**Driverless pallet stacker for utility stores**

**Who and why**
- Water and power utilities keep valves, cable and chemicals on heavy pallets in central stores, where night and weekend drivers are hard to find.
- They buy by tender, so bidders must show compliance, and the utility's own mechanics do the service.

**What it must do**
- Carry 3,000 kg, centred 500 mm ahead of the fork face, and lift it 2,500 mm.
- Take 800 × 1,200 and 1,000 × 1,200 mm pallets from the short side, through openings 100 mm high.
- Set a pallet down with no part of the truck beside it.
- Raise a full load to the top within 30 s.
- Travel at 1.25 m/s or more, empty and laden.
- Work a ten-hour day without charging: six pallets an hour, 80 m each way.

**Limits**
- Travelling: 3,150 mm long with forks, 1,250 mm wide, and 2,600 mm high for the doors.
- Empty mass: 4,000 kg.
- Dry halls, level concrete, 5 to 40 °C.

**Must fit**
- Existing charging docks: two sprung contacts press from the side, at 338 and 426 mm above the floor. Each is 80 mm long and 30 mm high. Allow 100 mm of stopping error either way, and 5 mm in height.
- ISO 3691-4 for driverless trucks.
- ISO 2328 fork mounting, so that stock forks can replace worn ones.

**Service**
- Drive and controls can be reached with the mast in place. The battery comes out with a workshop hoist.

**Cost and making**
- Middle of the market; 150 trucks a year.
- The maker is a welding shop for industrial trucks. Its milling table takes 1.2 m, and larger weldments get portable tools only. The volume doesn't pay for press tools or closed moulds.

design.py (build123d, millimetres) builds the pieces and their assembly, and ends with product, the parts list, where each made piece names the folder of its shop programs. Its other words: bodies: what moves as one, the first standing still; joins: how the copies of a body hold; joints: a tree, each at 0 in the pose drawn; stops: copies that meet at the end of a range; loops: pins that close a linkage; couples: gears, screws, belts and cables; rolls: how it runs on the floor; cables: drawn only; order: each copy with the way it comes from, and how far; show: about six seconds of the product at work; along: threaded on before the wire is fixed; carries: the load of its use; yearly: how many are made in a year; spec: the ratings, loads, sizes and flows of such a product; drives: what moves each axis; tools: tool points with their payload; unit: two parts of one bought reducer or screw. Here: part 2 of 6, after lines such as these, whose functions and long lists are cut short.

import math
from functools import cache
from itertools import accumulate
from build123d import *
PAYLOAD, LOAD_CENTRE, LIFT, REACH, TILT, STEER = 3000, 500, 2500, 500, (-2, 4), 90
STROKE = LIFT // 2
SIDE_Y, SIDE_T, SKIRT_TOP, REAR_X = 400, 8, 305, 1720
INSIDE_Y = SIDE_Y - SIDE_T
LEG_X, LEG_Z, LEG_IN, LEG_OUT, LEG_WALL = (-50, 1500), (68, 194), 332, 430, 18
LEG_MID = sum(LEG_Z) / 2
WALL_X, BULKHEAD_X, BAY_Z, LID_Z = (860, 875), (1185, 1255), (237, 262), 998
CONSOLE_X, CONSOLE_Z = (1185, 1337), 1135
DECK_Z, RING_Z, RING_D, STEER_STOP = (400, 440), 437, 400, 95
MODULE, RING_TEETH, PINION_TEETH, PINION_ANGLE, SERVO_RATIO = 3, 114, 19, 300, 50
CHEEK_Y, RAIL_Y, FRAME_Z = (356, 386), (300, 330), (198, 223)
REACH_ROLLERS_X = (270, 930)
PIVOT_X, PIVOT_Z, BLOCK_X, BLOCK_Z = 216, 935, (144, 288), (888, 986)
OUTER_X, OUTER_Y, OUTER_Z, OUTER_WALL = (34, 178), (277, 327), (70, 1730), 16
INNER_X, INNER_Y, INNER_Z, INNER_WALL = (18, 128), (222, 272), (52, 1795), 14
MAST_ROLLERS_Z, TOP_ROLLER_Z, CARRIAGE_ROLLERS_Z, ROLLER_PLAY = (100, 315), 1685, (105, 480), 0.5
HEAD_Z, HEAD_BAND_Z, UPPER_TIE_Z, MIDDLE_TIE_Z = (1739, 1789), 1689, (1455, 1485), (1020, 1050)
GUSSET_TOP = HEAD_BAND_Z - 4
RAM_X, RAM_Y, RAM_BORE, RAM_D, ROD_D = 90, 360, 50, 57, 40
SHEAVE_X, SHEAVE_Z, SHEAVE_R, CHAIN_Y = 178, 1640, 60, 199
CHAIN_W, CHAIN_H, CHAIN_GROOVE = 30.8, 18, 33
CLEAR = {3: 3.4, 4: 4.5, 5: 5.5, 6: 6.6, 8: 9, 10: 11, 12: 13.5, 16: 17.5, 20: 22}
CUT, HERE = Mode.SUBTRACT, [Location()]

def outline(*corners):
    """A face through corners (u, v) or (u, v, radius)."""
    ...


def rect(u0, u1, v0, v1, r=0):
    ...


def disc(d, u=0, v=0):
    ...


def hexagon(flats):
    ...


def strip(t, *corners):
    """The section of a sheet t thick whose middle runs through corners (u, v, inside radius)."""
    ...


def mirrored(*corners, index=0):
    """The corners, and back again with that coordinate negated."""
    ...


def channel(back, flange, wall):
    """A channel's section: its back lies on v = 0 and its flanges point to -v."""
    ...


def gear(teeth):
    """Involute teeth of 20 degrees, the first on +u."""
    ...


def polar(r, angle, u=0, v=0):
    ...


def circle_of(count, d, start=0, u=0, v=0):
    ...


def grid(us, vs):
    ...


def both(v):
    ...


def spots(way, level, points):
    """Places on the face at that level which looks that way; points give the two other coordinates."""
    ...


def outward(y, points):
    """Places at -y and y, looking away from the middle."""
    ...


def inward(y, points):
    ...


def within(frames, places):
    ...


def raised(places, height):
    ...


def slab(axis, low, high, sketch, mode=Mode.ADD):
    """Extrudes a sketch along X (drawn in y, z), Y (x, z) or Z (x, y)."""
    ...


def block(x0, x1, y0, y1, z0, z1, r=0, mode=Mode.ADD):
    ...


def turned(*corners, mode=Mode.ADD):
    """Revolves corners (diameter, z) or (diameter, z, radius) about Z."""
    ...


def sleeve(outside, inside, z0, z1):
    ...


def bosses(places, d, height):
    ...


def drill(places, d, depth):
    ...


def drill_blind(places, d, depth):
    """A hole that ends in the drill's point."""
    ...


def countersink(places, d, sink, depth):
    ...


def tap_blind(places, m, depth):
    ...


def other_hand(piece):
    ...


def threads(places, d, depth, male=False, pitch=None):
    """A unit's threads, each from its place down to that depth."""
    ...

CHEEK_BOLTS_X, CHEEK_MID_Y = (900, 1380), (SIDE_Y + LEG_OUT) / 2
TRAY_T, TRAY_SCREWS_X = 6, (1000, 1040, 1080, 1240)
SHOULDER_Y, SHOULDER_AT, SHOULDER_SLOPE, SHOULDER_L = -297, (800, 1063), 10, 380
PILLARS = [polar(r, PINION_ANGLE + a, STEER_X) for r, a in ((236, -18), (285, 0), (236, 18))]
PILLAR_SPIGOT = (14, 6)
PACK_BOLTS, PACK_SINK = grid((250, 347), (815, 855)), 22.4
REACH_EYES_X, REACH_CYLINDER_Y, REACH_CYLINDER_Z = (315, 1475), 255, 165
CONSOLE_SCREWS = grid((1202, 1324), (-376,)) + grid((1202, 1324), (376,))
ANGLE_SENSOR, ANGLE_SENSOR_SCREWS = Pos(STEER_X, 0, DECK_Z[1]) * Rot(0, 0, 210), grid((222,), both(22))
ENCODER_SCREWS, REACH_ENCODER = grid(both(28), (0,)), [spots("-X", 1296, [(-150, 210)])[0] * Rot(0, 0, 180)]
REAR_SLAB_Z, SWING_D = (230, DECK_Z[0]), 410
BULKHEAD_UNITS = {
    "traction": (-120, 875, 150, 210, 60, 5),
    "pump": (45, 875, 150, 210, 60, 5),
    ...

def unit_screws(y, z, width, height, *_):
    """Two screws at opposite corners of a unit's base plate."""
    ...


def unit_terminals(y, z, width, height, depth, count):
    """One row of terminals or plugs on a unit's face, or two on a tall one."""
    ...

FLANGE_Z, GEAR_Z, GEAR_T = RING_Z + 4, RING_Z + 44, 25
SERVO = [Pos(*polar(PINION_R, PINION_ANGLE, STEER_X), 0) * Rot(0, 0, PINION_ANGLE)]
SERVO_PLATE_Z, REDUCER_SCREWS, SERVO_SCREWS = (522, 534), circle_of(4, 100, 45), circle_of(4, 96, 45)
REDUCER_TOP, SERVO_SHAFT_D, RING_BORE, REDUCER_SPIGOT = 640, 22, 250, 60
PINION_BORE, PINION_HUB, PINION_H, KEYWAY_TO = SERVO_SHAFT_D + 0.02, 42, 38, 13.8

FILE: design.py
@cache
def make_servo_plate():
    with BuildPart() as part:
        slab("Z", *SERVO_PLATE_Z, outline(*mirrored((-46, 48, 8), (20, 104, 18), (104, 20, 18), index=1)) - disc(REDUCER_SPIGOT))
        drill([SERVO[0].inverse() * p for p in spots("+Z", SERVO_PLATE_Z[1], PILLARS)], PILLAR_SPIGOT[0], 12)
        drill(spots("+Z", SERVO_PLATE_Z[1], REDUCER_SCREWS), 6, 12)
    return part.part


@cache
def make_reducer_case():
    z = SERVO_PLATE_Z[1]
    with BuildPart() as part:
        slab("Z", z - 4, z, disc(REDUCER_SPIGOT - 0.03))
        block(-45, 45, -45, 45, z, z + 10, r=6)
        slab("Z", z + 10, REDUCER_TOP - 14, disc(84))
        block(-42, 42, -42, 42, REDUCER_TOP - 14, REDUCER_TOP, r=6)
        turned((0, z - 4), (30.06, z - 4), (30.06, z + 25), (70, z + 25), (70, REDUCER_TOP - 30), (24.06, REDUCER_TOP - 30), (24.06, REDUCER_TOP), (0, REDUCER_TOP), mode=CUT)
        drill(spots("+Z", z + 10, REDUCER_SCREWS), CLEAR[6], 10)
        drill(spots("+Z", REDUCER_TOP, SERVO_SCREWS), 6, 12)
    return part.part


@cache
def make_reducer_output():
    z = SERVO_PLATE_Z[1]
    with BuildPart() as part:
        turned((0, GEAR_Z), (SERVO_SHAFT_D - 2, GEAR_Z), (SERVO_SHAFT_D, GEAR_Z + 1), (SERVO_SHAFT_D, z - 12), (30, z - 12), (30, z + 25.2), (68, z + 25.2), (68, z + 60), (0, z + 60))
        block(8, SERVO_SHAFT_D / 2 + 2.5, -2.98, 2.98, GEAR_Z + 3, z - 14)  # key DIN 6885 6x6
    return part.part


@cache
def make_reducer_sun_gear():
    z = SERVO_PLATE_Z[1] + 60.2
    with BuildPart() as part:
        turned((0, z), (30, z), (30, REDUCER_TOP - 30.2), (24, REDUCER_TOP - 30.2), (24, REDUCER_TOP - 2), (16, REDUCER_TOP - 2), (16, REDUCER_TOP - 28), (0, REDUCER_TOP - 28))
    return part.part


@cache
def make_steering_pinion():
    with BuildPart() as part:
        slab("Z", 0, GEAR_T + 1, gear(PINION_TEETH))
        slab("Z", GEAR_T + 1, PINION_H, disc(PINION_HUB))
        slab("Z", 0, PINION_H, disc(PINION_BORE) + rect(0, KEYWAY_TO, -3, 3), CUT)
        drill(spots("+X", PINION_HUB / 2, [(0, 32)]), 6, 8)
    return part.part


@cache
def make_steering_stator():
    with BuildPart() as part:
        block(-40, 40, -40, 40, 0, 10, r=5)
        slab("Z", 10, 140, outline(*[polar(45, 90 * k + a) for k in range(4) for a in (-27, 27)]))
        slab("Z", 140, 172, disc(72))
        block(-16, 16, -54, -38, 100, 130, r=3)
        turned((0, 0), (16.06, 0), (16.06, 18), (45, 18), (45, 110), (16.06, 110), (16.06, 160), (0, 160), mode=CUT)
        drill(spots("+Z", 10, SERVO_SCREWS), CLEAR[6], 10)
    return part.part


@cache
def make_steering_rotor():
    with BuildPart() as part:
        turned((0, -26), (16, -26), (16, 18.2), (44, 18.2), (44, 109.8), (16, 109.8), (16, 158), (0, 158))
    return part.part


@cache
def make_angle_sensor():
    """Reads the ring gear, apart from the servo's own encoder."""
    with BuildPart() as part:
        block(208, 236, -32, 32, 0, 6, r=4)
        slab("Y", -12, 12, outline((208, 6), (236, 6), (236, 66, 5), (175, 66), (175, 52), (208, 52, 3)))
        drill(spots("+Z", 6, ANGLE_SENSOR_SCREWS), CLEAR[8], 6)
    return part.part


# ---- Hydraulic pack and power electrics

PACK = "hydraulic power pack 48 V 5 kW, gear pump 12 L/min laden, relief 21 MPa (reach 10), lift, lowering, reach and tilt valves, vented tank with filter"
PACK_X, PACK_Y, MANIFOLD_Y, MANIFOLD_Z, TANK_Z = (1265, 1465), (212, 384), (225, 372), (800, 870), DECK_Z[1] + 10
PACK_THREADS, PRESSURE_PORT = spots("-X", BULKHEAD_X[1], PACK_BOLTS), spots("-Y", MANIFOLD_Y[0], [(1398, 835)])
PRESSURE_SENSOR_L = 55


@cache
def make_oil_tank():
    """Hangs from the valve block, clear of the deck. It holds 9 L of oil, of which the rams take 4.9."""
    with BuildPart() as part:
        block(*PACK_X, *PACK_Y, TANK_Z, MANIFOLD_Z[0], r=18)
        block(PACK_X[0] + 4, PACK_X[1] - 4, PACK_Y[0] + 4, PACK_Y[1] - 4, TANK_Z + 6, MANIFOLD_Z[0] - 4, r=14, mode=CUT)
        slab("Z", MANIFOLD_Z[0] - 4, MANIFOLD_Z[0], disc(110, 1345, 298), CUT)
        bosses(spots("+Z", MANIFOLD_Z[0], [(1442, 240)]), 32, 22)
    return part.part


@cache
def make_pump_and_valve_block():
    """Carries motor and tank. The port on its side, ISO 9974-1 M14x1.5, lies between the lift valve and the rams."""
    with BuildPart() as part:
        block(BULKHEAD_X[1], 1420, *MANIFOLD_Y, *MANIFOLD_Z, r=4)
        block(1308, 1382, 261, 335, MANIFOLD_Z[0] - 100, MANIFOLD_Z[0], r=20)
        slab("Z", TANK_Z + 20, MANIFOLD_Z[0] - 100, disc(26, 1345, 298))
        slab("Z", TANK_Z + 20, TANK_Z + 80, disc(60, 1345, 298))
        bosses(spots("+X", 1420, grid((280, 316, 352), (838,))), 32, 55)
        bosses(spots("-Y", MANIFOLD_Y[0], grid((1284, 1308, 1332), (815, 850))), 20, 14)
        tap_blind(PACK_THREADS, 10, 26)
        drill(PRESSURE_PORT, 14, 15)
    return part.part


@cache
def make_pressure_sensor():
    """Weighs what hangs on the rams: 1.7 MPa with empty forks, 16.6 with the rated load, and 0.5 when the chains are slack."""
    with BuildPart() as part:
        turned((0, -12), (14, -12), (14, 0), (21, 0), (21, PRESSURE_SENSOR_L - 12), (12, PRESSURE_SENSOR_L - 12), (12, PRESSURE_SENSOR_L), (0, PRESSURE_SENSOR_L))
        slab("Z", 2, 12, hexagon(22))
    return part.part


@cache
def make_pump_motor():
    with BuildPart() as part:
        turned((0, 0), (120, 0), (120, 14), (146, 20), (146, 195), (136, 215, 8), (0, 215))
        block(-30, 30, -90, -60, 130, 180, r=4)
    return part.part


@cache
def make_unit(width, height, depth, count, screw):
    """An electrical unit on its base plate."""
    with BuildPart() as part:
        block(-width / 2, width / 2, -height / 2, height / 2, 0, 4, r=4)
        block(-width / 2, width / 2, 16 - height / 2, height / 2 - 16, 4, depth, r=5)
        bosses(spots("+Z", depth, unit_terminals(0, 0, width, height, depth, count)), 14, 8)
        drill(spots("+Z", 4, unit_screws(0, 0, width, height)), CLEAR[screw], 4)
    return part.part


def on_bulkhead(name):
    return spots("+X", BULKHEAD_X[1], [BULKHEAD_UNITS[name][:2]])


# ---- Console

DISCONNECT_AT, CONSOLE_KEY_AT, GAUGES_AT = (1278, -12), (1279, 109), [(1262, -115), (1262, 240)]
FAN_AT, FAN_SCREWS = (120, 1062), grid(both(41), both(41))
FAN_BOLTS = [(FAN_AT[0] + u, FAN_AT[1] + v) for u, v in FAN_SCREWS[::3]]
BUTTON_HOLE = 22.3  # IEC 60947-5-1


@cache
def make_console():
    x = CONSOLE_X[0]
    with BuildPart() as part:
        slab("Y", -INSIDE_Y + 1, INSIDE_Y - 1, strip(3, (x + 1.5, LID_Z + 2.5), (x + 1.5, CONSOLE_Z - 1.5, 3), (CONSOLE_X[1], CONSOLE_Z - 1.5)))
        block(x - 1, x + 4, -SIDE_Y, SHOULDER_Y + 2, LID_Z, 1085, mode=CUT)
        drill(spots("+Z", CONSOLE_Z, CONSOLE_SCREWS), CLEAR[5], 3)
        drill(spots("+Z", CONSOLE_Z, [DISCONNECT_AT, CONSOLE_KEY_AT]), BUTTON_HOLE, 3)
        for u, v in GAUGES_AT:
            block(u - 18, u + 18, v - 34, v + 34, CONSOLE_Z - 3, CONSOLE_Z, mode=CUT)
        for k in range(-3, 4):
            slab("X", x, x + 3, rect(FAN_AT[0] - 32, FAN_AT[0] + 32, FAN_AT[1] + 11 * k - 3, FAN_AT[1] + 11 * k + 3, 3), CUT)
        drill(spots("+X", x + 3, FAN_BOLTS), CLEAR[4], 3)
    return part.part


@cache
def make_console_rim():
    with BuildPart() as part:
        slab("Z", CONSOLE_Z, CONSOLE_Z + 25, strip(4, *mirrored((CONSOLE_X[1] - 3, 322), (CONSOLE_X[0] + 10, 322, 45), index=1)))
    return part.part


@cache
def make_console_lip():
    """Shuts the slot under the hood's top edge"""
    with BuildPart() as part:
        slab("X", -3, 0, outline(*mirrored((INSIDE_Y - 1, 0), (INSIDE_Y - 1, 14, 6), (335, 27, 100), (280, 30, 100))))
    return part.part


@cache
def make_fan():
    with BuildPart() as part:
        slab("Z", 0, 25, rect(-46, 46, -46, 46, 5) - disc(86))
        slab("Z", 0, 22, disc(34))
        slab("Z", 0, 3, rect(-44, 44, -2, 2) + rect(-2, 2, -44, 44))
        for k in range(7):
            slab("Z", 8, 18, outline(polar(15, 360 * k / 7), polar(41, 360 * k / 7 + 10), polar(41, 360 * k / 7 + 38), polar(15, 360 * k / 7 + 25)))
        drill(spots("+Z", 25, FAN_SCREWS), CLEAR[4], 25)
    return part.part


PANEL_THREAD = {"threads": threads(HERE, 22, 16, True, 1.5)}


@cache
def make_panel_body(collar, high):
    """The body of a 22 mm panel control: a collar on the panel, and its thread and contacts behind."""
    with BuildPart() as part:
        turned((0, high), (collar - 2, high), (collar, high - 1), (collar, 0), (22, 0), (22, -16), (20, -16), (20, -48), (0, -48))
    return part.part


@cache
def make_mushroom(d, low, high):
    with BuildPart() as part:
        turned((0, low), (0.6 * d, low), (0.6 * d, high - 0.32 * d), (d, high - 0.3 * d, 2), (d, high - 2, 5), (0, high))
    return part.part


@cache
def make_disconnect():
    with BuildPart() as part:
        block(-28, 28, -38, 38, -65, -3, r=5)
        turned((0, -3), (22, -3), (22, 16), (20, 16), (20, 24), (8, 24), (8, 36), (0, 36))
        bosses(spots("-Z", -65, grid((0,), both(18))), 14, 8)
    return part.part


@cache
def make_disconnect_knob():
    with BuildPart() as part:
        add(make_mushroom(62, 24, 48))
        drill([Pos(0, 0, 38)], 8, 14)
    return part.part


@cache
def make_console_key_switch():
    with BuildPart() as part:
        add(make_panel_body(30, 14))
        slab("Y", -2, 2, outline(*mirrored((4, 14), (4, 26), (13, 32, 4), (11, 52, 8))))
    return part.part


@cache
def make_gauge():
    with BuildPart() as part:
        block(-24, 24, -42, 42, 0, 4, r=4)
        block(-17.8, 17.8, -33.8, 33.8, -40, 0)
        slab("X", -8, 8, outline(*mirrored((33, -3), (34.5, -3), (33, -14))))
        block(-15, 15, -30, 30, 3, 4, mode=CUT)
    return part.part


# ---- Rollers and pins that the reach frame, the masts and the carriage share

STUB_COLLAR, SIDE_GAP, SIDE_PLAY, PAD_D, PAD_L, SHIM_T = 5, 2, 0.25, 24, 10, 2
SHANK_D, SPIGOT_D = 25, 16
OUTER_MID, INNER_MID = sum(OUTER_X) / 2, sum(INNER_X) / 2
CARRIAGE_Y = (INNER_Y[0] - STUB_COLLAR - 25, INNER_Y[0] - STUB_COLLAR)
REACH_STUBS = outward(RAIL_Y[1], grid(REACH_ROLLERS_X, (LEG_MID,)))
MAST_STUBS = outward(INNER_Y[1], grid((OUTER_MID,), MAST_ROLLERS_Z))
CARRIAGE_STUBS = outward(CARRIAGE_Y[1], grid((INNER_MID,), CARRIAGE_ROLLERS_Z))
# Each roller's bore, diameter and width, and its stub's collar
REACH_ROLLER = (45, LEG_Z[1] - LEG_Z[0] - 2 * LEG_WALL - ROLLER_PLAY, SIDE_Y - LEG_WALL - SIDE_GAP - RAIL_Y[1] - STUB_COLLAR, 66)
MAST_ROLLER = (40, OUTER_X[1] - OUTER_X[0] - 2 * OUTER_WALL - ROLLER_PLAY, OUTER_Y[1] - OUTER_WALL - SIDE_GAP - INNER_Y[1] - STUB_COLLAR, 60)
CARRIAGE_ROLLER = (40, INNER_X[1] - INNER_X[0] - 2 * INNER_WALL - ROLLER_PLAY, INNER_Y[1] - INNER_WALL - SIDE_GAP - CARRIAGE_Y[1] - STUB_COLLAR, 54)
TOP_ROLLER = (40, 76, MAST_ROLLER[2], 54)
TOP_ROLLER_X = INNER_X[1] - (ROLLER_PLAY + TOP_ROLLER[1]) / 2
TOP_STUBS = inward(OUTER_Y[1] - OUTER_WALL, [(TOP_ROLLER_X, TOP_ROLLER_Z)])
TOP_FOOT_D, TOP_FOOT_T, TOP_FLAT = 90, STUB_COLLAR - 1, TOP_ROLLER_X - OUTER_X[0] - OUTER_WALL
STUB_SCREW, STUB_SINK = (16, 33.6, 40), 36
POCKET_Z = STUB_COLLAR + SIDE_GAP - SIDE_PLAY - PAD_L - SHIM_T
STUBS = ((REACH_STUBS, REACH_ROLLER), (MAST_STUBS, MAST_ROLLER), (CARRIAGE_STUBS, CARRIAGE_ROLLER), (TOP_STUBS, TOP_ROLLER))
SHIMS = [place for stubs, roller in STUBS for place in raised(stubs, roller[2] + POCKET_Z)]
PIN_D, PIN_GRIP, LUG_T = 30, 90, 15
TILT_PINS = [(262, 135), (640, 135)]
SHEAVE_Y = 195
SHEAVE_PINS = outward(SHEAVE_Y - PIN_GRIP / 2, [(SHEAVE_X, SHEAVE_Z)])
PINS = spots("+Y", -PIN_GRIP / 2, TILT_PINS) + SHEAVE_PINS
END_WASHERS = raised(PINS, PIN_GRIP)


def roller_stub(roller, shank, long):
    """Welded round its collar, and round its shank where that passes through. The pocket in its end holds a side pad."""
    bore, _, width, collar = roller
    seat, end = bore + 0.03, STUB_COLLAR + width - 1
    with BuildPart() as part:
        turned((0, -long), (shank - 2, -long), (shank - 0.1, 1 - long), (shank - 0.1, 0), (collar, 0), (collar, STUB_COLLAR), (seat, STUB_COLLAR), (seat, end - 1), (seat - 2, end), (0, end))
        slab("Z", width + POCKET_Z, end, disc(PAD_D), CUT)
    return part.part


@cache
def make_reach_stub():
    """Its shank ends inside the rail and is plug-welded flush, as the foot tie swings past there"""
    return roller_stub(REACH_ROLLER, SHANK_D, RAIL_Y[1] - RAIL_Y[0] - 6)


@cache
def make_roller_stub():
    return roller_stub(MAST_ROLLER, SPIGOT_D, 5)


@cache
def make_carriage_stub():
    return roller_stub(CARRIAGE_ROLLER, SHANK_D, CARRIAGE_Y[1] - CARRIAGE_Y[0] + 7)


@cache
def make_top_stub():
    """Screwed to the outer upright's web once the inner mast is in. The flat on its foot bears on the front flange, and takes the roller's load."""
    bore, _, width, land = TOP_ROLLER
    seat, end, floor, m = bore + 0.03, STUB_COLLAR + width - 1, width + POCKET_Z, STUB_SCREW[0]
    foot = [(TOP_FOOT_D, 0), (TOP_FOOT_D, TOP_FOOT_T), (land, TOP_FOOT_T), (land, STUB_COLLAR)]
    with BuildPart() as part:
        turned((m, 0), *foot, (seat, STUB_COLLAR), (seat, end - 1), (seat - 2, end), (PAD_D, end), (PAD_D, floor), (m, floor))
        block(-TOP_FOOT_D, -TOP_FLAT, -TOP_FOOT_D, TOP_FOOT_D, 0, TOP_FOOT_T, mode=CUT)
    return part.part


@cache
def make_side_pad():
    """Slides on the channel's web and takes the side load. The shims under it, 0 to 4 mm, take up welding tolerance and wear."""
    d = PAD_D - 0.06
    with BuildPart() as part:
        turned((0, 0), (d - 1, 0), (d, 0.5), (d, PAD_L - 0.5), (d - 1, PAD_L), (0, PAD_L))
    return part.part


@cache
def make_roller(bore, d, width, land):
    """Picked in half-millimetre steps to suit its channel."""
    with BuildPart() as part:
        turned((bore, 0), (land, 0), (land + 2, 1), (d - 16, 1), (d - 14, 0), (d, 0, 1), (d, width, 1), (d - 14, width), (d - 16, width - 1), (bore, width - 1))
    return part.part


@cache
def make_pivot_pin():
    d = PIN_D - 0.01
    with BuildPart() as part:
        turned((0, -5), (38, -5), (40, -4), (40, 0), (d, 0), (d, PIN_GRIP - 1.3), (d - 2, PIN_GRIP - 0.3), (0, PIN_GRIP - 0.3))
        tap_blind([Pos(0, 0, PIN_GRIP - 0.3)], 12, 24)
    return part.part


@cache
def make_end_washer():
    with BuildPart() as part:
        sleeve(50, CLEAR[12], 0, 6)
    return part.part


# ---- Reach frame

CROSS_X, FRAME_X = (315, 335), (212, 700)
# The hoses and cables that follow the reach stand one above the other in an energy chain, which rolls on its side on the tray
# Height and diameter of each; the chain's radius, the middle of its bend at full reach, its thickness, and its two end brackets
LINES, LOOP_R, LOOP_X, LOOP_T = ((88, 16), (101, 7), (111, 10), (123, 10), (132, 5)), 100, 875, 44
LINE_BRACKETS, BRACKET_T, LINE_WINDOW, LOOP_Z = ((610, -LOOP_R), (866, LOOP_R)), 4, (-10, 10, 78, 137), (LEG_Z[0] + 0.3, 143)
# The moving bracket is narrower than the chain: it passes 8 from the trough's wall and 6 over the tray, which covers the scatter of three weldments.
BRACKET_W, BRACKET_LIFT, TROUGH_T, TROUGH_H = 30, 6, 3, 45
TROUGH_Y, LINE_Z = LOOP_R + LOOP_T / 2 + 1, [z for z, _ in LINES]
ENERGY_CHAIN = "energy chain 32x65, R100, 0.6 m, for lying on its side"
BLOCK_BOLTS_X, BLOCK_HOLE = (PIVOT_X - 52, PIVOT_X + 52), 50
BUSH_D, BUSH_W, DOWEL_D, DOWELS_X = 62, 22, 10, (PIVOT_X - 30, PIVOT_X + 30)
TRUNNION_BEARING = "spherical plain bearing GE 40 UK, 40x62x28, maintenance-free"
CHEEK_T, CHEEK_MID = CHEEK_Y[1] - CHEEK_Y[0], sum(CHEEK_Y) / 2
LUG_Y = (PIN_GRIP - LUG_T) / 2


@cache
def make_reach_rail():
    """Its nose runs straight up under the cheek's root, which bears down on it hardest"""
    t, front, rear = RAIL_Y[1] - RAIL_Y[0], REACH_ROLLERS_X[0] - 45, REACH_ROLLERS_X[1] + 45
    with BuildPart() as part:
        slab("Y", -t / 2, t / 2, outline((front, 76, 10), (rear, 76, 10), (rear, 186, 10), (FRAME_X[1] + 60, FRAME_Z[0]), (FRAME_X[0], FRAME_Z[0])))
        drill(spots("+Y", t / 2, grid(REACH_ROLLERS_X, (LEG_MID,))), SHANK_D, t)
    return part.part


@cache
def make_reach_floor():
    with BuildPart() as part:
        slab("Z", *FRAME_Z, outline(*mirrored((FRAME_X[1], CHEEK_Y[0]), (FRAME_X[0], CHEEK_Y[0]), (FRAME_X[0], RAIL_Y[0] - 1), (285, 290, 10), index=1)) - disc(60, 298, 150))
        drill(spots("+Z", FRAME_Z[1], grid(REACH_EYES_X[:1], both(REACH_CYLINDER_Y))), 20, 25)
    return part.part


@cache
def make_reach_cheek():
    """Low down, its front edge falls back to clear the ram's seat with the mast tilted forward"""
    rear = [(BLOCK_X[1] + 6, BLOCK_Z[0]), (CROSS_X[1], 775, 60), (CROSS_X[1], FRAME_Z[1], 30), (FRAME_X[1], FRAME_Z[1]), (FRAME_X[1], FRAME_Z[0])]
    foot = [(BLOCK_X[0] - 6, FRAME_Z[0]), (BLOCK_X[0] - 6, 240, 6), (52, 240), (52, 260, 8), (BLOCK_X[0] + 8, 260, 12), (BLOCK_X[0], 520), (BLOCK_X[0], BLOCK_Z[0])]
    with BuildPart() as part:
        slab("Y", -CHEEK_T / 2, CHEEK_T / 2, outline(*rear, *foot))
        tap_blind(spots("+Z", BLOCK_Z[0], grid(BLOCK_BOLTS_X, (0,))), 16, 36)
        drill_blind(spots("+Z", BLOCK_Z[0], grid(DOWELS_X, (0,))), DOWEL_D, 22)
    return part.part


@cache
def make_cheek_root():
    """Leads the cheek's moment down into the rail"""
    with BuildPart() as part:
        slab("Y", -20, 20, outline((FRAME_X[0], FRAME_Z[1]), (CROSS_X[0], FRAME_Z[1]), (CROSS_X[0], 520), (285, 520, 10), (FRAME_X[0], 340, 60)))
    return part.part


@cache
def make_trunnion_dowel():
    with BuildPart() as part:
        turned((0, 0), (DOWEL_D - 1, 0), (DOWEL_D, 1.5), (DOWEL_D, 30.5), (DOWEL_D - 1, 32), (0, 32))
    return part.part


def line_bracket(x, y, low, high):
    with BuildPart() as part:
        slab("X", x - BRACKET_T, x, rect(y - BRACKET_W / 2, y + BRACKET_W / 2, low, high) - Pos(y, 0) * rect(*LINE_WINDOW, 6))
    return part.part


@cache
def make_line_grommet():
    u0, u1, v0, v1 = LINE_WINDOW
    with BuildPart() as part:
        slab("Z", -BRACKET_T, 0, rect(*LINE_WINDOW, 6))
        slab("Z", 0, 2, rect(u0 - 2, u1 + 2, v0 - 2, v1 + 2, 8))
        slab("Z", -BRACKET_T - 2, -BRACKET_T, rect(u0 - 1, u1 + 1, v0 - 1, v1 + 1, 7))
        for z, d in LINES:
            drill([Pos(0, z, 2)], d + 0.4, BRACKET_T + 4)
    return part.part


@cache
def make_energy_chain():
    """The links in the bend, which travels half as far as the mast."""
    (low, high), links = LOOP_Z, 8
    inner, outer = 2 * LOOP_R - LOOP_T, 2 * LOOP_R + LOOP_T
    with BuildPart() as part:
        sleeve(outer, inner, low, high)
        turned((inner + 12, low + 5), (outer - 12, low + 5), (outer - 12, high - 5), (inner + 12, high - 5), mode=CUT)
        block(-outer, 0, -outer, outer, low, high, mode=CUT)
        for k in range(links):
            a = 180 * (k + 0.5) / links - 90
            slab("Z", low + 5, high - 5, outline(polar(20, a - 7), polar(outer, a - 7), polar(outer, a + 7), polar(20, a + 7)), CUT)
    return part.part


@cache
def make_chain_guide():
    """A wall of the trough that the energy chain rolls in. Its mouth is flared by 20 degrees."""
    y = TROUGH_Y + TROUGH_T / 2
    with BuildPart() as part:
        slab("Z", -TROUGH_H / 2, TROUGH_H / 2, strip(TROUGH_T, polar(35, 160, LOOP_X, y), (LOOP_X, y, TROUGH_T), (LOOP_X + REACH / 2 + 25, y)))
    return part.part


@cache
def make_frame_line_bracket():
    return line_bracket(*LINE_BRACKETS[0], LEG_Z[0] + BRACKET_LIFT, FRAME_Z[0])


@cache
def make_tray_line_bracket():
    return line_bracket(*LINE_BRACKETS[1], LEG_Z[0], LOOP_Z[1] + 1)


@cache
def make_line_tray():
    """Carries the energy chain and the lines that feed it, and ties the legs, which the load spreads. Screws of class 10.9 grip it on bare seats"""
    with BuildPart() as part:
        slab("Z", LEG_Z[0] - TRAY_T, LEG_Z[0], outline(*mirrored((1258, LEG_OUT, 5), (980, LEG_OUT, 5), (980, 310, 20), (790, 240, 20), index=1)))
        drill(spots("+Z", LEG_Z[0], grid(TRAY_SCREWS_X, both(CHEEK_MID_Y))), CLEAR[10], TRAY_T)
    return part.part


@cache
def make_cross_plate():
    with BuildPart() as part:
        slab("X", *CROSS_X, outline(*mirrored((CHEEK_Y[0], 785), (CHEEK_Y[0], FRAME_Z[1]), (283, FRAME_Z[1]), (283, 595, 20))))
    return part.part


@cache
def make_frame_lug():
    top = FRAME_Z[0] - TILT_PINS[1][1]
    with BuildPart() as part:
        slab("Y", -LUG_T / 2, LUG_T / 2, outline(*mirrored((56, top), (30, -36, 28))) - disc(PIN_D + 0.3))
    return part.part


@cache
def make_trunnion_block():
    top = BLOCK_Z[1] - PIVOT_Z
    with BuildPart() as part:
        slab("Y", -CHEEK_T / 2, CHEEK_T / 2, rect(BLOCK_X[0] - PIVOT_X, BLOCK_X[1] - PIVOT_X, BLOCK_Z[0] - PIVOT_Z, top) - disc(BLOCK_HOLE))
        slab("Y", -CHEEK_T / 2, BUSH_W - CHEEK_T / 2, disc(BUSH_D - 0.02), CUT)
        drill(spots("+Z", top, [(x - PIVOT_X, 0) for x in BLOCK_BOLTS_X]), CLEAR[16], BLOCK_Z[1] - BLOCK_Z[0])
        drill_blind(spots("-Z", BLOCK_Z[0] - PIVOT_Z, [(x - PIVOT_X, 0) for x in DOWELS_X]), DOWEL_D + 0.1, 15)
    return part.part


@cache
def make_trunnion_bush():
    """The bearing's outer ring. Its ball lets the pin lie 7 degrees askew, so that neither weldment needs machining."""
    with BuildPart() as part:
        sleeve(BUSH_D, 40, 0, BUSH_W)
        with Locations((0, 0, BUSH_W / 2)):
            Sphere(26.53, mode=CUT)
    return part.part


@cache
def make_trunnion_ball():
    with BuildPart() as part:
        sleeve(BUSH_D, 40, -3, BUSH_W + 3)
        with Locations((0, 0, BUSH_W / 2)):
            Sphere(26.5, mode=Mode.INTERSECT)
    return part.part


REACH_CYLINDER = "double-acting hydraulic cylinder 40/25x500 with maintenance-free spherical eyes GE 25"
TILT_CYLINDER = "double-acting hydraulic cylinder 63/32x90 with counterbalance valve"
# Each reach cylinder's eye holds a spherical plain bearing ISO 12240-1 GE 25: the ball's bore, face and width, and the eye's diameter and width
BALL_BORE, BALL_FACE, BALL_W, REACH_EYE_D, REACH_EYE_W = 25, 29, 20, 64, 17
EYE_DROP, EYE_POINTS = FRAME_Z[0] - REACH_CYLINDER_Z, grid(REACH_EYES_X, both(REACH_CYLINDER_Y))

EYE_BOLTS = spots("-Z", REACH_CYLINDER_Z - EYE_DROP, EYE_POINTS)
EYE_SPACERS = spots("-Z", FRAME_Z[0], EYE_POINTS) + spots("+Z", REACH_CYLINDER_Z - EYE_DROP, EYE_POINTS)


def spherical_eye():
    """The bolt clamps only its ball, which swivels 7 degrees, so that the cylinder takes no side load."""
    slab("Z", -REACH_EYE_W / 2, REACH_EYE_W / 2, disc(REACH_EYE_D))
    slab("Z", -BALL_W / 2, BALL_W / 2, disc(BALL_FACE))
    drill([Pos(0, 0, BALL_W / 2)], BALL_BORE, BALL_W)


@cache
def make_eye_spacer():
    """One on each side of an eye's ball, which sits on their spigots"""
    d, bore, face, spigot = 44, 20.5, EYE_DROP - BALL_W / 2, BALL_BORE - 0.03
    with BuildPart() as part:
        turned((bore + 2, 0), (d, 0), (d, face - 4), (BALL_FACE, face - 4), (BALL_FACE, face), (spigot, face), (spigot, face + 8.5), (spigot - 1, face + 9), (bore, face + 9), (bore, 1))
    return part.part


@cache
def make_reach_barrel():
    with BuildPart() as part:
        slab("X", -REACH - 120, -28, disc(50))
        spherical_eye()
        slab("X", -REACH - 80, -40, disc(40), CUT)
        slab("X", -REACH - 120, -REACH - 80, disc(25.06), CUT)
        bosses(spots("-Z", -22, grid((-REACH - 80, -REACH - 56, -74, -50), (0,))), 18, 12)
    return part.part


@cache
def make_reach_rod():
    piston = REACH_EYES_X[1] - REACH_EYES_X[0] - REACH - 80
    with BuildPart() as part:
        slab("X", 28, piston, disc(25))
        slab("X", piston, piston + 40, disc(39.94))
        spherical_eye()
    return part.part


EYE_W = PIN_GRIP - 2 * LUG_T - 0.6


@cache
def make_tilt_barrel():
    with BuildPart() as part:
        slab("X", -250, -62, disc(75))
        slab("Y", -EYE_W / 2, EYE_W / 2, disc(56) + rect(-64, 0, -22, 22) - disc(PIN_D + 0.05))
        block(-200, -120, -62, -30, -18, 18)
        slab("X", -220, -100, disc(63), CUT)
        slab("X", -250, -220, disc(32.06), CUT)
    return part.part


@cache
def make_tilt_rod():
    with BuildPart() as part:
        slab("X", 20, 217, disc(32))
        slab("X", 217, 247, disc(62.94))
        slab("Y", -EYE_W / 2, EYE_W / 2, disc(56) - disc(PIN_D + 0.05))
    return part.part


# ---- Outer mast

FOOT_TIE_X, FOOT_TIE_Z = (OUTER_X[1], OUTER_X[1] + 50), (80, 180)
RAM_FOOT_Z = 302
MIDDLE_TIE_X, TIE_REAR_X, GUARD_Y = (200, 250), 277, (122, 172)
PIPE_X, PIPE_Z, PIPE_D = 225, 1082, 10
TEE_Y, PIPE_CLAMP_Y = 275, -215
PIPE_SCREWS = grid((PIPE_X - 14, PIPE_X + 14), (PIPE_CLAMP_Y, TEE_Y))
ANCHORS_X = (SHEAVE_X - SHEAVE_R, SHEAVE_X + SHEAVE_R)
CABLE_Y = CHAIN_Y - CHAIN_GROOVE / 2 - 9
GUARD_SCREWS = grid((sum(GUARD_Y) / 2,), (sum(MIDDLE_TIE_Z) / 2, sum(UPPER_TIE_Z) / 2))
WIRE_Y, TENSIONER_AT = -130, [(ANCHORS_X[1], CABLE_Y)]
CONDUIT_X, BREATHER_X = RAM_X + 47, RAM_X + 36.5
ENCODERS, ENCODER_H = [*REACH_ENCODER, Pos(FOOT_TIE_X[0] + 15, WIRE_Y, FOOT_TIE_Z[1]) * Rot(0, 0, 90)], 74
TILT_SENSOR, TILT_SENSOR_AT = (0, 0, 40, 64, 22, 1), [Pos(sum(FOOT_TIE_X) / 2, -240, FOOT_TIE_Z[1])]


@cache
def make_far_outer_upright():
    with BuildPart() as part:
        slab("Z", *OUTER_Z, channel(OUTER_X[1] - OUTER_X[0], OUTER_Y[1] - OUTER_Y[0], OUTER_WALL))
        countersink(spots("+Y", 0, [(TOP_ROLLER_X - OUTER_MID, TOP_ROLLER_Z)]), CLEAR[16], STUB_SINK, OUTER_WALL)
    return part.part


@cache
def make_near_outer_upright():
    return other_hand(make_far_outer_upright())


@cache
def make_foot_tie():
    with BuildPart() as part:
        slab("X", *FOOT_TIE_X, rect(4 - RAIL_Y[0], RAIL_Y[0] - 4, *FOOT_TIE_Z))
        tap_blind(within(TILT_SENSOR_AT, spots("+Z", 0, unit_screws(*TILT_SENSOR))), 5, 12)
        tap_blind(within(ENCODERS[1:], spots("+Z", 0, ENCODER_SCREWS)), 5, 12)
    return part.part


@cache
def make_mast_lug():
    root = FOOT_TIE_X[1] - TILT_PINS[0][0]
    with BuildPart() as part:
        slab("Y", -LUG_T / 2, LUG_T / 2, outline(*mirrored((root, 38), (34, 32, 28), index=1)) - disc(PIN_D + 0.3))
    return part.part


@cache
def make_middle_tie():
    front, rear = MIDDLE_TIE_X
    with BuildPart() as part:
        slab("Z", *MIDDLE_TIE_Z, outline(*mirrored((front, 255, 10), (OUTER_X[1], OUTER_Y[0]), (OUTER_X[1], OUTER_Y[1]), (rear, OUTER_Y[1]), index=1)))
        slab("Z", *MIDDLE_TIE_Z, outline((rear, GUARD_Y[0]), (TIE_REAR_X, GUARD_Y[0]), (TIE_REAR_X, GUARD_Y[1]), (rear, GUARD_Y[1] + 27)))
        drill(spots("+Z", MIDDLE_TIE_Z[1], PIPE_SCREWS), 6, 30)
        tap_blind(spots("+X", TIE_REAR_X, GUARD_SCREWS[:1]), 6, 12)
        drill(spots("+Z", MIDDLE_TIE_Z[1], TENSIONER_AT), 16, 30)
    return part.part


GUSSET_CORNER = (257, OUTER_Y[1])


@cache
def make_upper_tie():
    with BuildPart() as part:
        slab("Z", *UPPER_TIE_Z, outline(*mirrored((210, 245, 10), (OUTER_X[1], OUTER_Y[0]), (OUTER_X[1], OUTER_Y[1]), (*GUSSET_CORNER, 20), (TIE_REAR_X, 244), index=1)))
        drill(spots("+Z", UPPER_TIE_Z[1], grid(ANCHORS_X[1:], both(CHAIN_Y))), CLEAR[16], 30)
        drill(spots("+Z", UPPER_TIE_Z[1], TENSIONER_AT), 16, 30)
        tap_blind(spots("+X", TIE_REAR_X, GUARD_SCREWS[1:]), 6, 12)
    return part.part


@cache
def make_far_gusset():
    """Stiffens the upright above the upper tie; the hole takes a crane hook."""
    x, y = GUSSET_CORNER
    lean = math.degrees(math.atan2(TIE_REAR_X - x, y - 244))
    leg = Pos(x, y, UPPER_TIE_Z[1]) * Rot(0, 0, lean) * Rot(0, 0, -90) * Rot(90, 0, 0)
    with BuildPart() as part:
        slab("Z", UPPER_TIE_Z[1], GUSSET_TOP, strip(6, (OUTER_X[1], y - 3), (x - 2.4, y - 3, 14), (TIE_REAR_X - 2.9, 243.3)))
        extrude(leg * (outline((85.5, 25), (56, 200), (100, 200), (100, 25)) + disc(26, 58, 28)), 10, both=True, mode=CUT)
    return part.part


@cache
def make_near_gusset():
    return other_hand(make_far_gusset())


@cache
def make_trunnion_plate():
    top = MIDDLE_TIE_Z[1] - PIVOT_Z
    with BuildPart() as part:
        slab("Y", -10, 10, outline((-84, top), (-84, -110), (-30, -110, 20), (44, -40, 30), (44, top, 8)) - disc(40.4))
    return part.part


@cache
def make_trunnion_pin():
    end = CHEEK_Y[1] - OUTER_Y[1]
    with BuildPart() as part:
        turned((0, -6), (48, -6), (50, -5), (50, 0), (39.96, 0), (39.96, end - 1), (38, end), (0, end))
    return part.part


@cache
def make_ram_seat():
    root = OUTER_Y[1] - RAM_Y
    with BuildPart() as part:
        slab("Z", -30, 0, outline(*mirrored((28, root), (28, 28, 26))) - disc(24.4))
    return part.part


@cache
def make_seat_knee():
    """Props the ram's seat, and spreads its moment over 96 mm of the upright's web"""
    top = RAM_FOOT_Z - 30
    with BuildPart() as part:
        slab("X", -25, 25, outline((OUTER_Y[1], top), (CHEEK_Y[0] - 3, top), (CHEEK_Y[0] - 3, top - 25), (OUTER_Y[1] + 6, top - 66), (OUTER_Y[1], top - 66)))
    return part.part


STRAP_R, STRAP_T, EAR_Y, EAR_END, EAR_SCREWS = RAM_D / 2 + 0.3, 3, -10, 52, grid(both(43), (0,))
SADDLES = [Pos(RAM_X, side * RAM_Y, sum(UPPER_TIE_Z) / 2) * Rot(0, 0, 90 - 90 * side) for side in (-1, 1)]


@cache
def make_ram_saddle():
    """With its strap it keeps the ram upright, and does not squeeze the barrel."""
    root, ear = OUTER_Y[1] - RAM_Y, EAR_Y - 8
    with BuildPart() as part:
        slab("Z", -12.5, 12.5, outline(*mirrored((33, root), (33, ear, 3), (EAR_END, ear), (EAR_END, EAR_Y))) - disc(2 * STRAP_R))
        drill(spots("+Y", EAR_Y, EAR_SCREWS), 6, 8)
    return part.part


@cache
def make_ram_strap():
    r, ear = STRAP_R + STRAP_T / 2, EAR_Y + STRAP_T / 2
    with BuildPart() as part:
        slab("Z", -15, 15, strip(STRAP_T, *mirrored((EAR_END, ear), (r, ear, 3), (r, r, STRAP_R))))
        drill(spots("+Y", EAR_Y + STRAP_T, EAR_SCREWS), CLEAR[6], STRAP_T)
    return part.part


@cache
def make_cable_guard():
    x = TIE_REAR_X + 2
    with BuildPart() as part:
        slab("Y", *GUARD_Y, strip(4, (x, MIDDLE_TIE_Z[0]), (x, 1668, 50), (254, 1698)))
        drill(spots("+X", x + 2, GUARD_SCREWS), CLEAR[6], 4)
    return part.part


@cache
def make_guard_plate():
    with BuildPart() as part:
        slab("Z", 0, 4, rect(-14, 14, -15, 15, 2) - disc(CLEAR[6]))
    return part.part


TENSIONER = "spring cable tensioner for a 7 mm cable, M16 stem, 40 to 70 N over 50 mm"
TENSIONERS, TENSIONER_L, SLIDER_L = spots("-Z", MIDDLE_TIE_Z[0], TENSIONER_AT), 120, 75


@cache
def make_tensioner_housing():
    """Keeps the carriage's cable taut, and pays out the 34 by which the chains stretch and wear from the slack below it"""
    with BuildPart() as part:
        turned((9, -20), (16, -20), (16, 0), (26, 0), (26, TENSIONER_L), (18.1, TENSIONER_L), (18.1, 12), (9, 12))
        slab("Z", 0, 10, hexagon(27) - disc(9))
    return part.part


@cache
def make_tensioner_slider():
    """Its collet grips the cable"""
    with BuildPart() as part:
        sleeve(18, 7.1, TENSIONER_L - 20, TENSIONER_L - 20 + SLIDER_L)
    return part.part


@cache
def make_conduit():
    with BuildPart() as part:
        sleeve(14, 10, MIDDLE_TIE_Z[1] + 50, 1655)
    return part.part


@cache
def make_encoder_plate():
    with BuildPart() as part:
        block(-38, 38, -48, REAR_SLAB_Z[0] - REACH_ENCODER[0].position.Z, -10, 0)
        drill(spots("+Z", 0, ENCODER_SCREWS), 5, 10)
    return part.part


@cache
def make_wire_encoder():
    with BuildPart() as part:
        block(-36, 36, -45, 13, 0, 4, r=3)
        block(-21, 21, -45, 13, 4, 64, r=3)
        bosses([Pos(0, 0, 64)], 10, ENCODER_H - 64)
        drill(spots("+Z", 4, ENCODER_SCREWS), CLEAR[5], 4)
    return part.part


# ---- Lift cylinders

RAM_PORT_ANGLE, RAM_PORT_Z, PIPE_R = 127, 22, 45
RAMS = [Pos(RAM_X, side * RAM_Y, RAM_FOOT_Z) * Rot(0, 0, side * RAM_PORT_ANGLE) for side in (-1, 1)]
RAM_BASE_H, PISTON_Z, PISTON_H = 43, 53, 90
PORT_FACE, PORT_HALF, PORT_SEAL_T = 25, 15, 1.5
LEAD_IN = ((52.4, 0), (51.2, 0.6), (RAM_BORE, 2.8))  # diameters, and their depths under the mouth
GUIDES_Z, GUIDE_W, SEAL_Z, ROD_GUIDE_Z = (13, 76), 9.7, 28, (4, 19)
ROD_FLOAT, ROD_SLEEVE_D, ROD_END_PLAY = 3, 18, 2.5
BARREL_TOP = PISTON_Z + PISTON_H + STROKE
GLAND_THREAD = {"d": 54, "pitch": 1.5}
VENT_R, VENT_Z, PISTON_FOOT, PISTON_STUD = 23.5, 27, (26, 10), 30
ROD_L = HEAD_Z[0] - RAM_FOOT_Z - PISTON_Z - PISTON_H


@cache
def make_ram_base():
    """The port is ISO 9974-1 M16x1.5, on a milled flat for its bonded seal."""
    with BuildPart() as part:
        turned((0, -18), (22, -18), (24, -17), (24, 0), (RAM_D, 0), (RAM_D, RAM_BASE_H), (RAM_BORE - 0.2, RAM_BASE_H), (RAM_BORE - 0.2, PISTON_Z - 1), (RAM_BORE - 2, PISTON_Z), (0, PISTON_Z))
        drill_blind([Pos(0, 0, PISTON_Z)], 10, PISTON_Z - RAM_PORT_Z + 8)
        block(PORT_FACE, RAM_D, -RAM_D, RAM_D, RAM_PORT_Z - PORT_HALF, RAM_PORT_Z + PORT_HALF, mode=CUT)
        drill(spots("+X", PORT_FACE, [(0, RAM_PORT_Z)]), 16, 14)
        drill_blind(spots("+X", PORT_FACE, [(0, RAM_PORT_Z)]), 14.5, 21)
    return part.part


@cache
def make_ram_barrel():
    """Its mouth is countersunk, and leads the piston's seal in at 15 degrees. At full lift the seal stays 39 below the collar's weld."""
    with BuildPart() as part:
        turned((RAM_BORE, RAM_BASE_H), (RAM_D, RAM_BASE_H), (RAM_D, BARREL_TOP), *[(d, BARREL_TOP - deep) for d, deep in LEAD_IN])
    return part.part


@cache
def make_ram_collar():
    with BuildPart() as part:
        turned((RAM_D + 0.3, -15), (64, -15), (64, 25), (GLAND_THREAD["d"], 25), (GLAND_THREAD["d"], 0), (RAM_D + 0.3, 0))
    return part.part


@cache
def make_ram_gland():
    d, bore, (low, high) = GLAND_THREAD["d"], ROD_D + 0.6, ROD_GUIDE_Z
    grooves = [(ROD_D + 3, 37), (ROD_D + 3, 33), (ROD_D + 5, 33), (ROD_D + 5, 29), (bore, 29), (bore, high), (ROD_D + 3, high), (ROD_D + 3, low), (bore, low), (bore, 1)]
    with BuildPart() as part:
        turned((bore + 2, 0), (d - 3, 0), (d, 1.5), (d, 21), (d - 3, 21), (d - 3, 25), (64, 25), (64, 36), (62, 37), *grooves)
        drill_blind(spots("+Z", 37, circle_of(2, 54, 90)), 5, 5)  # for a pin spanner
        drill_blind(spots("-Z", 0, [(VENT_R, 0)]), 2.5, VENT_Z + 0.5)  # vents the room above the piston, under the head band
        drill_blind(spots("+X", 32, [(0, VENT_Z)]), 2, 32 - VENT_R)
    return part.part


@cache
def make_rod_wiper():
    with BuildPart() as part:
        turned((ROD_D + 1, 0), (ROD_D + 5, 0), (ROD_D + 5, 3.8), (ROD_D + 2.8, 3.8), (ROD_D + 2.8, 7), (ROD_D - 0.4, 9), (ROD_D + 1, 5))
    return part.part


@cache
def make_piston():
    """Long, so that at full lift its lower guide is still 84 from the rod's. The cross hole in its foot lets the oil under all of it when it is down."""
    d, (foot, low), top = RAM_BORE - 0.6, PISTON_FOOT, PISTON_H + PISTON_STUD
    groove = lambda floor, z, wide: [(d, z), (floor, z), (floor, z + wide), (d, z + wide)]
    grooves = [*groove(RAM_BORE - 3, GUIDES_Z[0], GUIDE_W + 0.3), *groove(RAM_BORE - 10, SEAL_Z, 8), *groove(RAM_BORE - 3, GUIDES_Z[1], GUIDE_W + 0.3)]
    stud = [(16, PISTON_H), (16, PISTON_H + 5), (20, PISTON_H + 5), (20, top - 2), (16, top), (0, top)]
    with BuildPart() as part:
        turned((0, 0), (foot, 0), (foot, low), (d - 2, low), (d, low + 1), *grooves, (d, PISTON_H - 1), (d - 2, PISTON_H), *stud)
        drill_blind([Rot(180, 0, 0)], 10, low - 2)
        drill(spots("+X", foot / 2, [(0, low / 2)]), 6, foot)
    return part.part


@cache
def make_piston_seal():
    with BuildPart() as part:
        turned((40, 7.8), (49.8, 7.8), (49.8, 3), (50.8, 0), (47.5, 0), (45, 3.5), (42.5, 0), (39.4, 0), (40, 3))
    return part.part


@cache
def make_guide_strip(outside, inside, wide):
    with BuildPart() as part:
        slab("Z", 0, wide, disc(outside) - disc(inside) - rect(0, outside, -1.5, 1.5))
    return part.part


@cache
def make_rod_sleeve():
    """Longer than the head plate is thick, at the top of its rolling tolerance and painted: the bolt keeps the rod captive, and lets its end float."""
    with BuildPart() as part:
        sleeve(ROD_SLEEVE_D, 13, 0, HEAD_Z[1] - HEAD_Z[0] + ROD_END_PLAY)
    return part.part


@cache
def make_ram_rod():
    with BuildPart() as part:
        slab("Z", 0, ROD_L, disc(ROD_D))
        tap_blind([Pos(0, 0, ROD_L)], 12, 28)
        tap_blind([Rot(180, 0, 0)], 20, PISTON_STUD + 4)
    return part.part


@cache
def make_ram_elbow():
    with BuildPart() as part:
        slab("X", PORT_FACE - 11, PORT_FACE + PORT_SEAL_T, disc(16))
        block(PORT_FACE + PORT_SEAL_T, PIPE_R + 10, -13, 13, -13, 14, r=1)
        slab("Z", 14, 32, Pos(PIPE_R, 0) * hexagon(19))
        drill([Pos(PIPE_R, 0, 32)], PIPE_D, 14)
        drill([Pos(PIPE_R, 0, 32)], 7, 35)
        slab("X", PORT_FACE - 11, PIPE_R, disc(7), CUT)
    return part.part


@cache
def make_pipe_clip():
    """Holds a lift pipe to its ram."""
    with BuildPart() as part:
        slab("Z", 0, 16, disc(RAM_D + 1.6) + disc(PIPE_D + 1.6, PIPE_R) + rect(0, PIPE_R, -0.8, 0.8) - disc(RAM_D) - disc(PIPE_D, PIPE_R))
    return part.part


PIPE_BEND, PIPE_CLIP_Z, NIPPLE_AT = 25, 175, (45, 8)


def pipe_line(side):
    """From the elbow on that side's ram to the tee."""
    x, y = polar(PIPE_R, side * RAM_PORT_ANGLE, RAM_X, side * RAM_Y)
    return [(x, y, RAM_FOOT_Z + RAM_PORT_Z + 18), (x, y, PIPE_Z), (PIPE_X, y, PIPE_Z), (PIPE_X, TEE_Y + side * 12, PIPE_Z)]


@cache
def make_pipe(side):
    line = pipe_line(side)
    with BuildPart() as part:
        with BuildLine():
            FilletPolyline(*line, radius=PIPE_BEND)
        sweep(Pos(line[0]) * (disc(PIPE_D) - disc(PIPE_D - 3)))
    return part.part


@cache
def make_near_lift_pipe():
    return make_pipe(-1)


@cache
def make_far_lift_pipe():
    return make_pipe(1)


@cache
def make_pipe_tee():
    """Its hose nipple points down behind the tie, which keeps the hose 55 from the body when the mast is in."""
    z = PIPE_Z - MIDDLE_TIE_Z[1]
    with BuildPart() as part:
        block(-21, 21, -14, 14, 0, z + 12, r=2)
        slab("Y", -30, 30, Pos(0, z) * hexagon(19))
        block(20, NIPPLE_AT[0] + 10, 0, 16, 4, 24, r=2)
        slab("Z", -20, 4, disc(12, *NIPPLE_AT))
        slab("Z", -20, 17, disc(7, *NIPPLE_AT), CUT)
        slab("X", -3, NIPPLE_AT[0], disc(7, NIPPLE_AT[1], 14), CUT)
        slab("Z", 11, z, disc(7, 0, 8), CUT)
        slab("Y", -30, 30, disc(7, 0, z), CUT)
        drill(outward(30, [(0, z)]), PIPE_D, 18)
        drill(spots("+Z", z + 12, grid(both(14), (0,))), CLEAR[6], z + 12)
    return part.part


@cache
def make_pipe_clamp():
    z = PIPE_Z - MIDDLE_TIE_Z[1]
    with BuildPart() as part:
        slab("Y", -10, 10, rect(-21, 21, 0, z + 12, 2) - disc(PIPE_D, 0, z))
        drill(spots("+Z", z + 12, grid(both(14), (0,))), CLEAR[6], z + 12)
    return part.part


# ---- Inner mast

SHOE_SCREWS_X = (INNER_X[0] + INNER_WALL / 2, INNER_X[1] - INNER_WALL / 2)
INNER_MID_Y = sum(INNER_Y) / 2
HEAD_X, HEAD_Y, HEAD_SCREWS = 44, 402, [(INNER_MID_Y, 1776)]
INNER_TIE_Z, STOP_T = (148, 188), 12
TRACK_T, TRACK_Y, TRACK_Z = 20, (244, 304), (MAST_ROLLERS_Z[1] + 65, HEAD_Z[0])
# The rams end the lift. The carriage then has 12 of over-travel to its shoes and to its stops, for setting the chains and for their stretch.
OVER_TRAVEL = CARRIAGE_ROLLERS_Z[0] - CARRIAGE_ROLLER[1] / 2 - INNER_Z[0]
CARRIAGE_STOP_Z = CARRIAGE_ROLLERS_Z[1] + CARRIAGE_ROLLER[1] / 2 + STROKE + OVER_TRAVEL
HEAD_LINE = mirrored((HEAD_X, HEAD_Y), (256, HEAD_Y, 20), (283, 245, 20), index=1)
SHEAVES = outward(SHEAVE_Y, [(SHEAVE_X, SHEAVE_Z)])


@cache
def make_far_inner_upright():
    with BuildPart() as part:
        slab("Z", *INNER_Z, channel(INNER_X[1] - INNER_X[0], INNER_Y[1] - INNER_Y[0], INNER_WALL))
        drill_blind(spots("+Y", 0, grid((OUTER_MID - INNER_MID,), MAST_ROLLERS_Z)), SPIGOT_D, 6)
        tap_blind(spots("-Z", INNER_Z[0], [(x - INNER_MID, INNER_MID_Y - INNER_Y[1]) for x in SHOE_SCREWS_X]), 8, 18)
        drill(spots("-X", INNER_X[0] - INNER_MID, [(y - INNER_Y[1], z) for y, z in HEAD_SCREWS]), 8, INNER_WALL)
    return part.part


@cache
def make_near_inner_upright():
    return other_hand(make_far_inner_upright())


@cache
def make_track_bar():
    """Welded along an inner upright's rear flange. It reaches into the outer upright, where the top roller runs on its front face"""
    half = (TRACK_Y[1] - TRACK_Y[0]) / 2
    with BuildPart() as part:
        block(0, TRACK_T, -half, half, *TRACK_Z)
    return part.part


@cache
def make_inner_tie():
    with BuildPart() as part:
        slab("Z", *INNER_TIE_Z, outline(*mirrored((145, INNER_Y[0], 8), (INNER_X[1], INNER_Y[0]), (INNER_X[1], INNER_Y[1] - 6), (172, INNER_Y[1] - 6, 15), index=1)))
    return part.part


@cache
def make_stub_pad():
    """Bevel-welded to the rear flange and ground flush, so that a roller stub's weld has land all round"""
    with BuildPart() as part:
        slab("Z", -36, 36, outline((INNER_X[1], INNER_Y[1]), (INNER_X[1] + 20, INNER_Y[1]), (INNER_X[1] + 20, INNER_Y[1] - 20), (INNER_X[1] + 6, INNER_Y[0] + 8), (INNER_X[1], INNER_Y[0] + 8)))
    return part.part


@cache
def make_mast_shoe():
    """Closes the inner upright: the carriage's lower stop."""
    with BuildPart() as part:
        block(INNER_X[0] - 6, INNER_X[1] + 6, -24, 24, INNER_Z[0] - 8, INNER_Z[0], r=4)
        drill(spots("+Z", INNER_Z[0], grid(SHOE_SCREWS_X, (0,))), CLEAR[8], 8)
    return part.part


@cache
def make_carriage_stop():
    with BuildPart() as part:
        block(-25, 25, -15, 15, 0, STOP_T)
    return part.part


@cache
def make_head_plate():
    edge = [(205, 115, 25), (INNER_X[1], 145), (INNER_X[1], INNER_Y[1]), (HEAD_X, INNER_Y[1]), (HEAD_X, HEAD_Y - 4), (252.6, HEAD_Y - 4, 20), (279, 244.6, 20)]
    with BuildPart() as part:
        slab("Z", *HEAD_Z, outline(*mirrored(*edge, index=1)))
        drill(spots("+Z", HEAD_Z[1], grid((RAM_X,), both(RAM_Y))), ROD_SLEEVE_D + 2 * ROD_FLOAT, HEAD_Z[1] - HEAD_Z[0])
    return part.part


@cache
def make_head_band():
    low = HEAD_BAND_Z
    with BuildPart() as part:
        slab("Z", low, HEAD_Z[1], strip(8, *HEAD_LINE))
        slab("X", 270, 300, outline(*mirrored((222, low), (199, low + 30, 10))), CUT)
        slab("Y", -HEAD_Y - 5, HEAD_Y + 5, outline((HEAD_X, low), (HEAD_X + 46, low), (HEAD_X, low + 22)), CUT)
    return part.part


@cache
def make_round_hanger():
    """Keeps the carriage's cable in its groove."""
    top = HEAD_Z[0] - SHEAVE_Z
    with BuildPart() as part:
        slab("Y", -LUG_T / 2, LUG_T / 2, outline((-48, top), (-72, 45, 60), (-72, -72, 72), (72, -72, 72), (72, top)) - disc(PIN_D + 0.3))
        slab("Y", -LUG_T / 2, LUG_T / 2, outline((26, -8), (42, -8), (62, 52), (46, 52)), CUT)
    return part.part


@cache
def make_sheave_hanger():
    top, root = HEAD_Z[0] - SHEAVE_Z, INNER_X[1] - SHEAVE_X
    with BuildPart() as part:
        slab("Y", -LUG_T / 2, LUG_T / 2, outline((root, top), (root, -60), (42, -45, 40), (42, top)) - disc(PIN_D + 0.3))
    return part.part


SHEAVE_D, CABLE_D, CABLE_GROOVE = 128, 7, 9


@cache
def make_chain_guard():
    """Hangs over a sheave, 4 above the chain and 3 above the cable's groove, so that neither can climb out when it is slack"""
    inside, outside, step = SHEAVE_Y - 29, SHEAVE_Y + 29, CABLE_Y + 7
    over_chain, over_cable = SHEAVE_Z + SHEAVE_R + CHAIN_H / 2 + 4, SHEAVE_Z + SHEAVE_D / 2 + 3
    with BuildPart() as part:
        slab("X", -6, 6, outline((inside, HEAD_Z[0]), (inside, over_cable), (step, over_cable), (step, over_chain), (outside, over_chain), (outside, HEAD_Z[0])))
    return part.part


@cache
def make_sheave():
    """A flat tread for the leaf chain between flanges that cover its pins. The groove beside it carries the carriage's cable on the
    chain's own radius, so that it rolls without slip, and leaves it 1 of play each side."""
    tread, chain, cable, half = 2 * SHEAVE_R - CHAIN_H, CHAIN_Y - SHEAVE_Y, CABLE_Y - SHEAVE_Y, CHAIN_GROOVE / 2
    rim, floor, low, high = SHEAVE_D, 2 * SHEAVE_R - CABLE_D, cable - 7.5, chain + half + 5.5
    groove = lambda d, middle, wide: [(rim, middle - wide / 2), (d, middle - wide / 2), (d, middle + wide / 2), (rim, middle + wide / 2)]
    grooves = groove(floor, cable, CABLE_GROOVE) + groove(tread, chain, CHAIN_GROOVE)
    with BuildPart() as part:
        turned((48, low), (rim, low), *grooves, (rim, high), (57, high), (54.96, high - 1), (54.96, -17), (48, -17))
    return part.part


SPACER_L = 12.8  # leaves 0.4 between the hangers
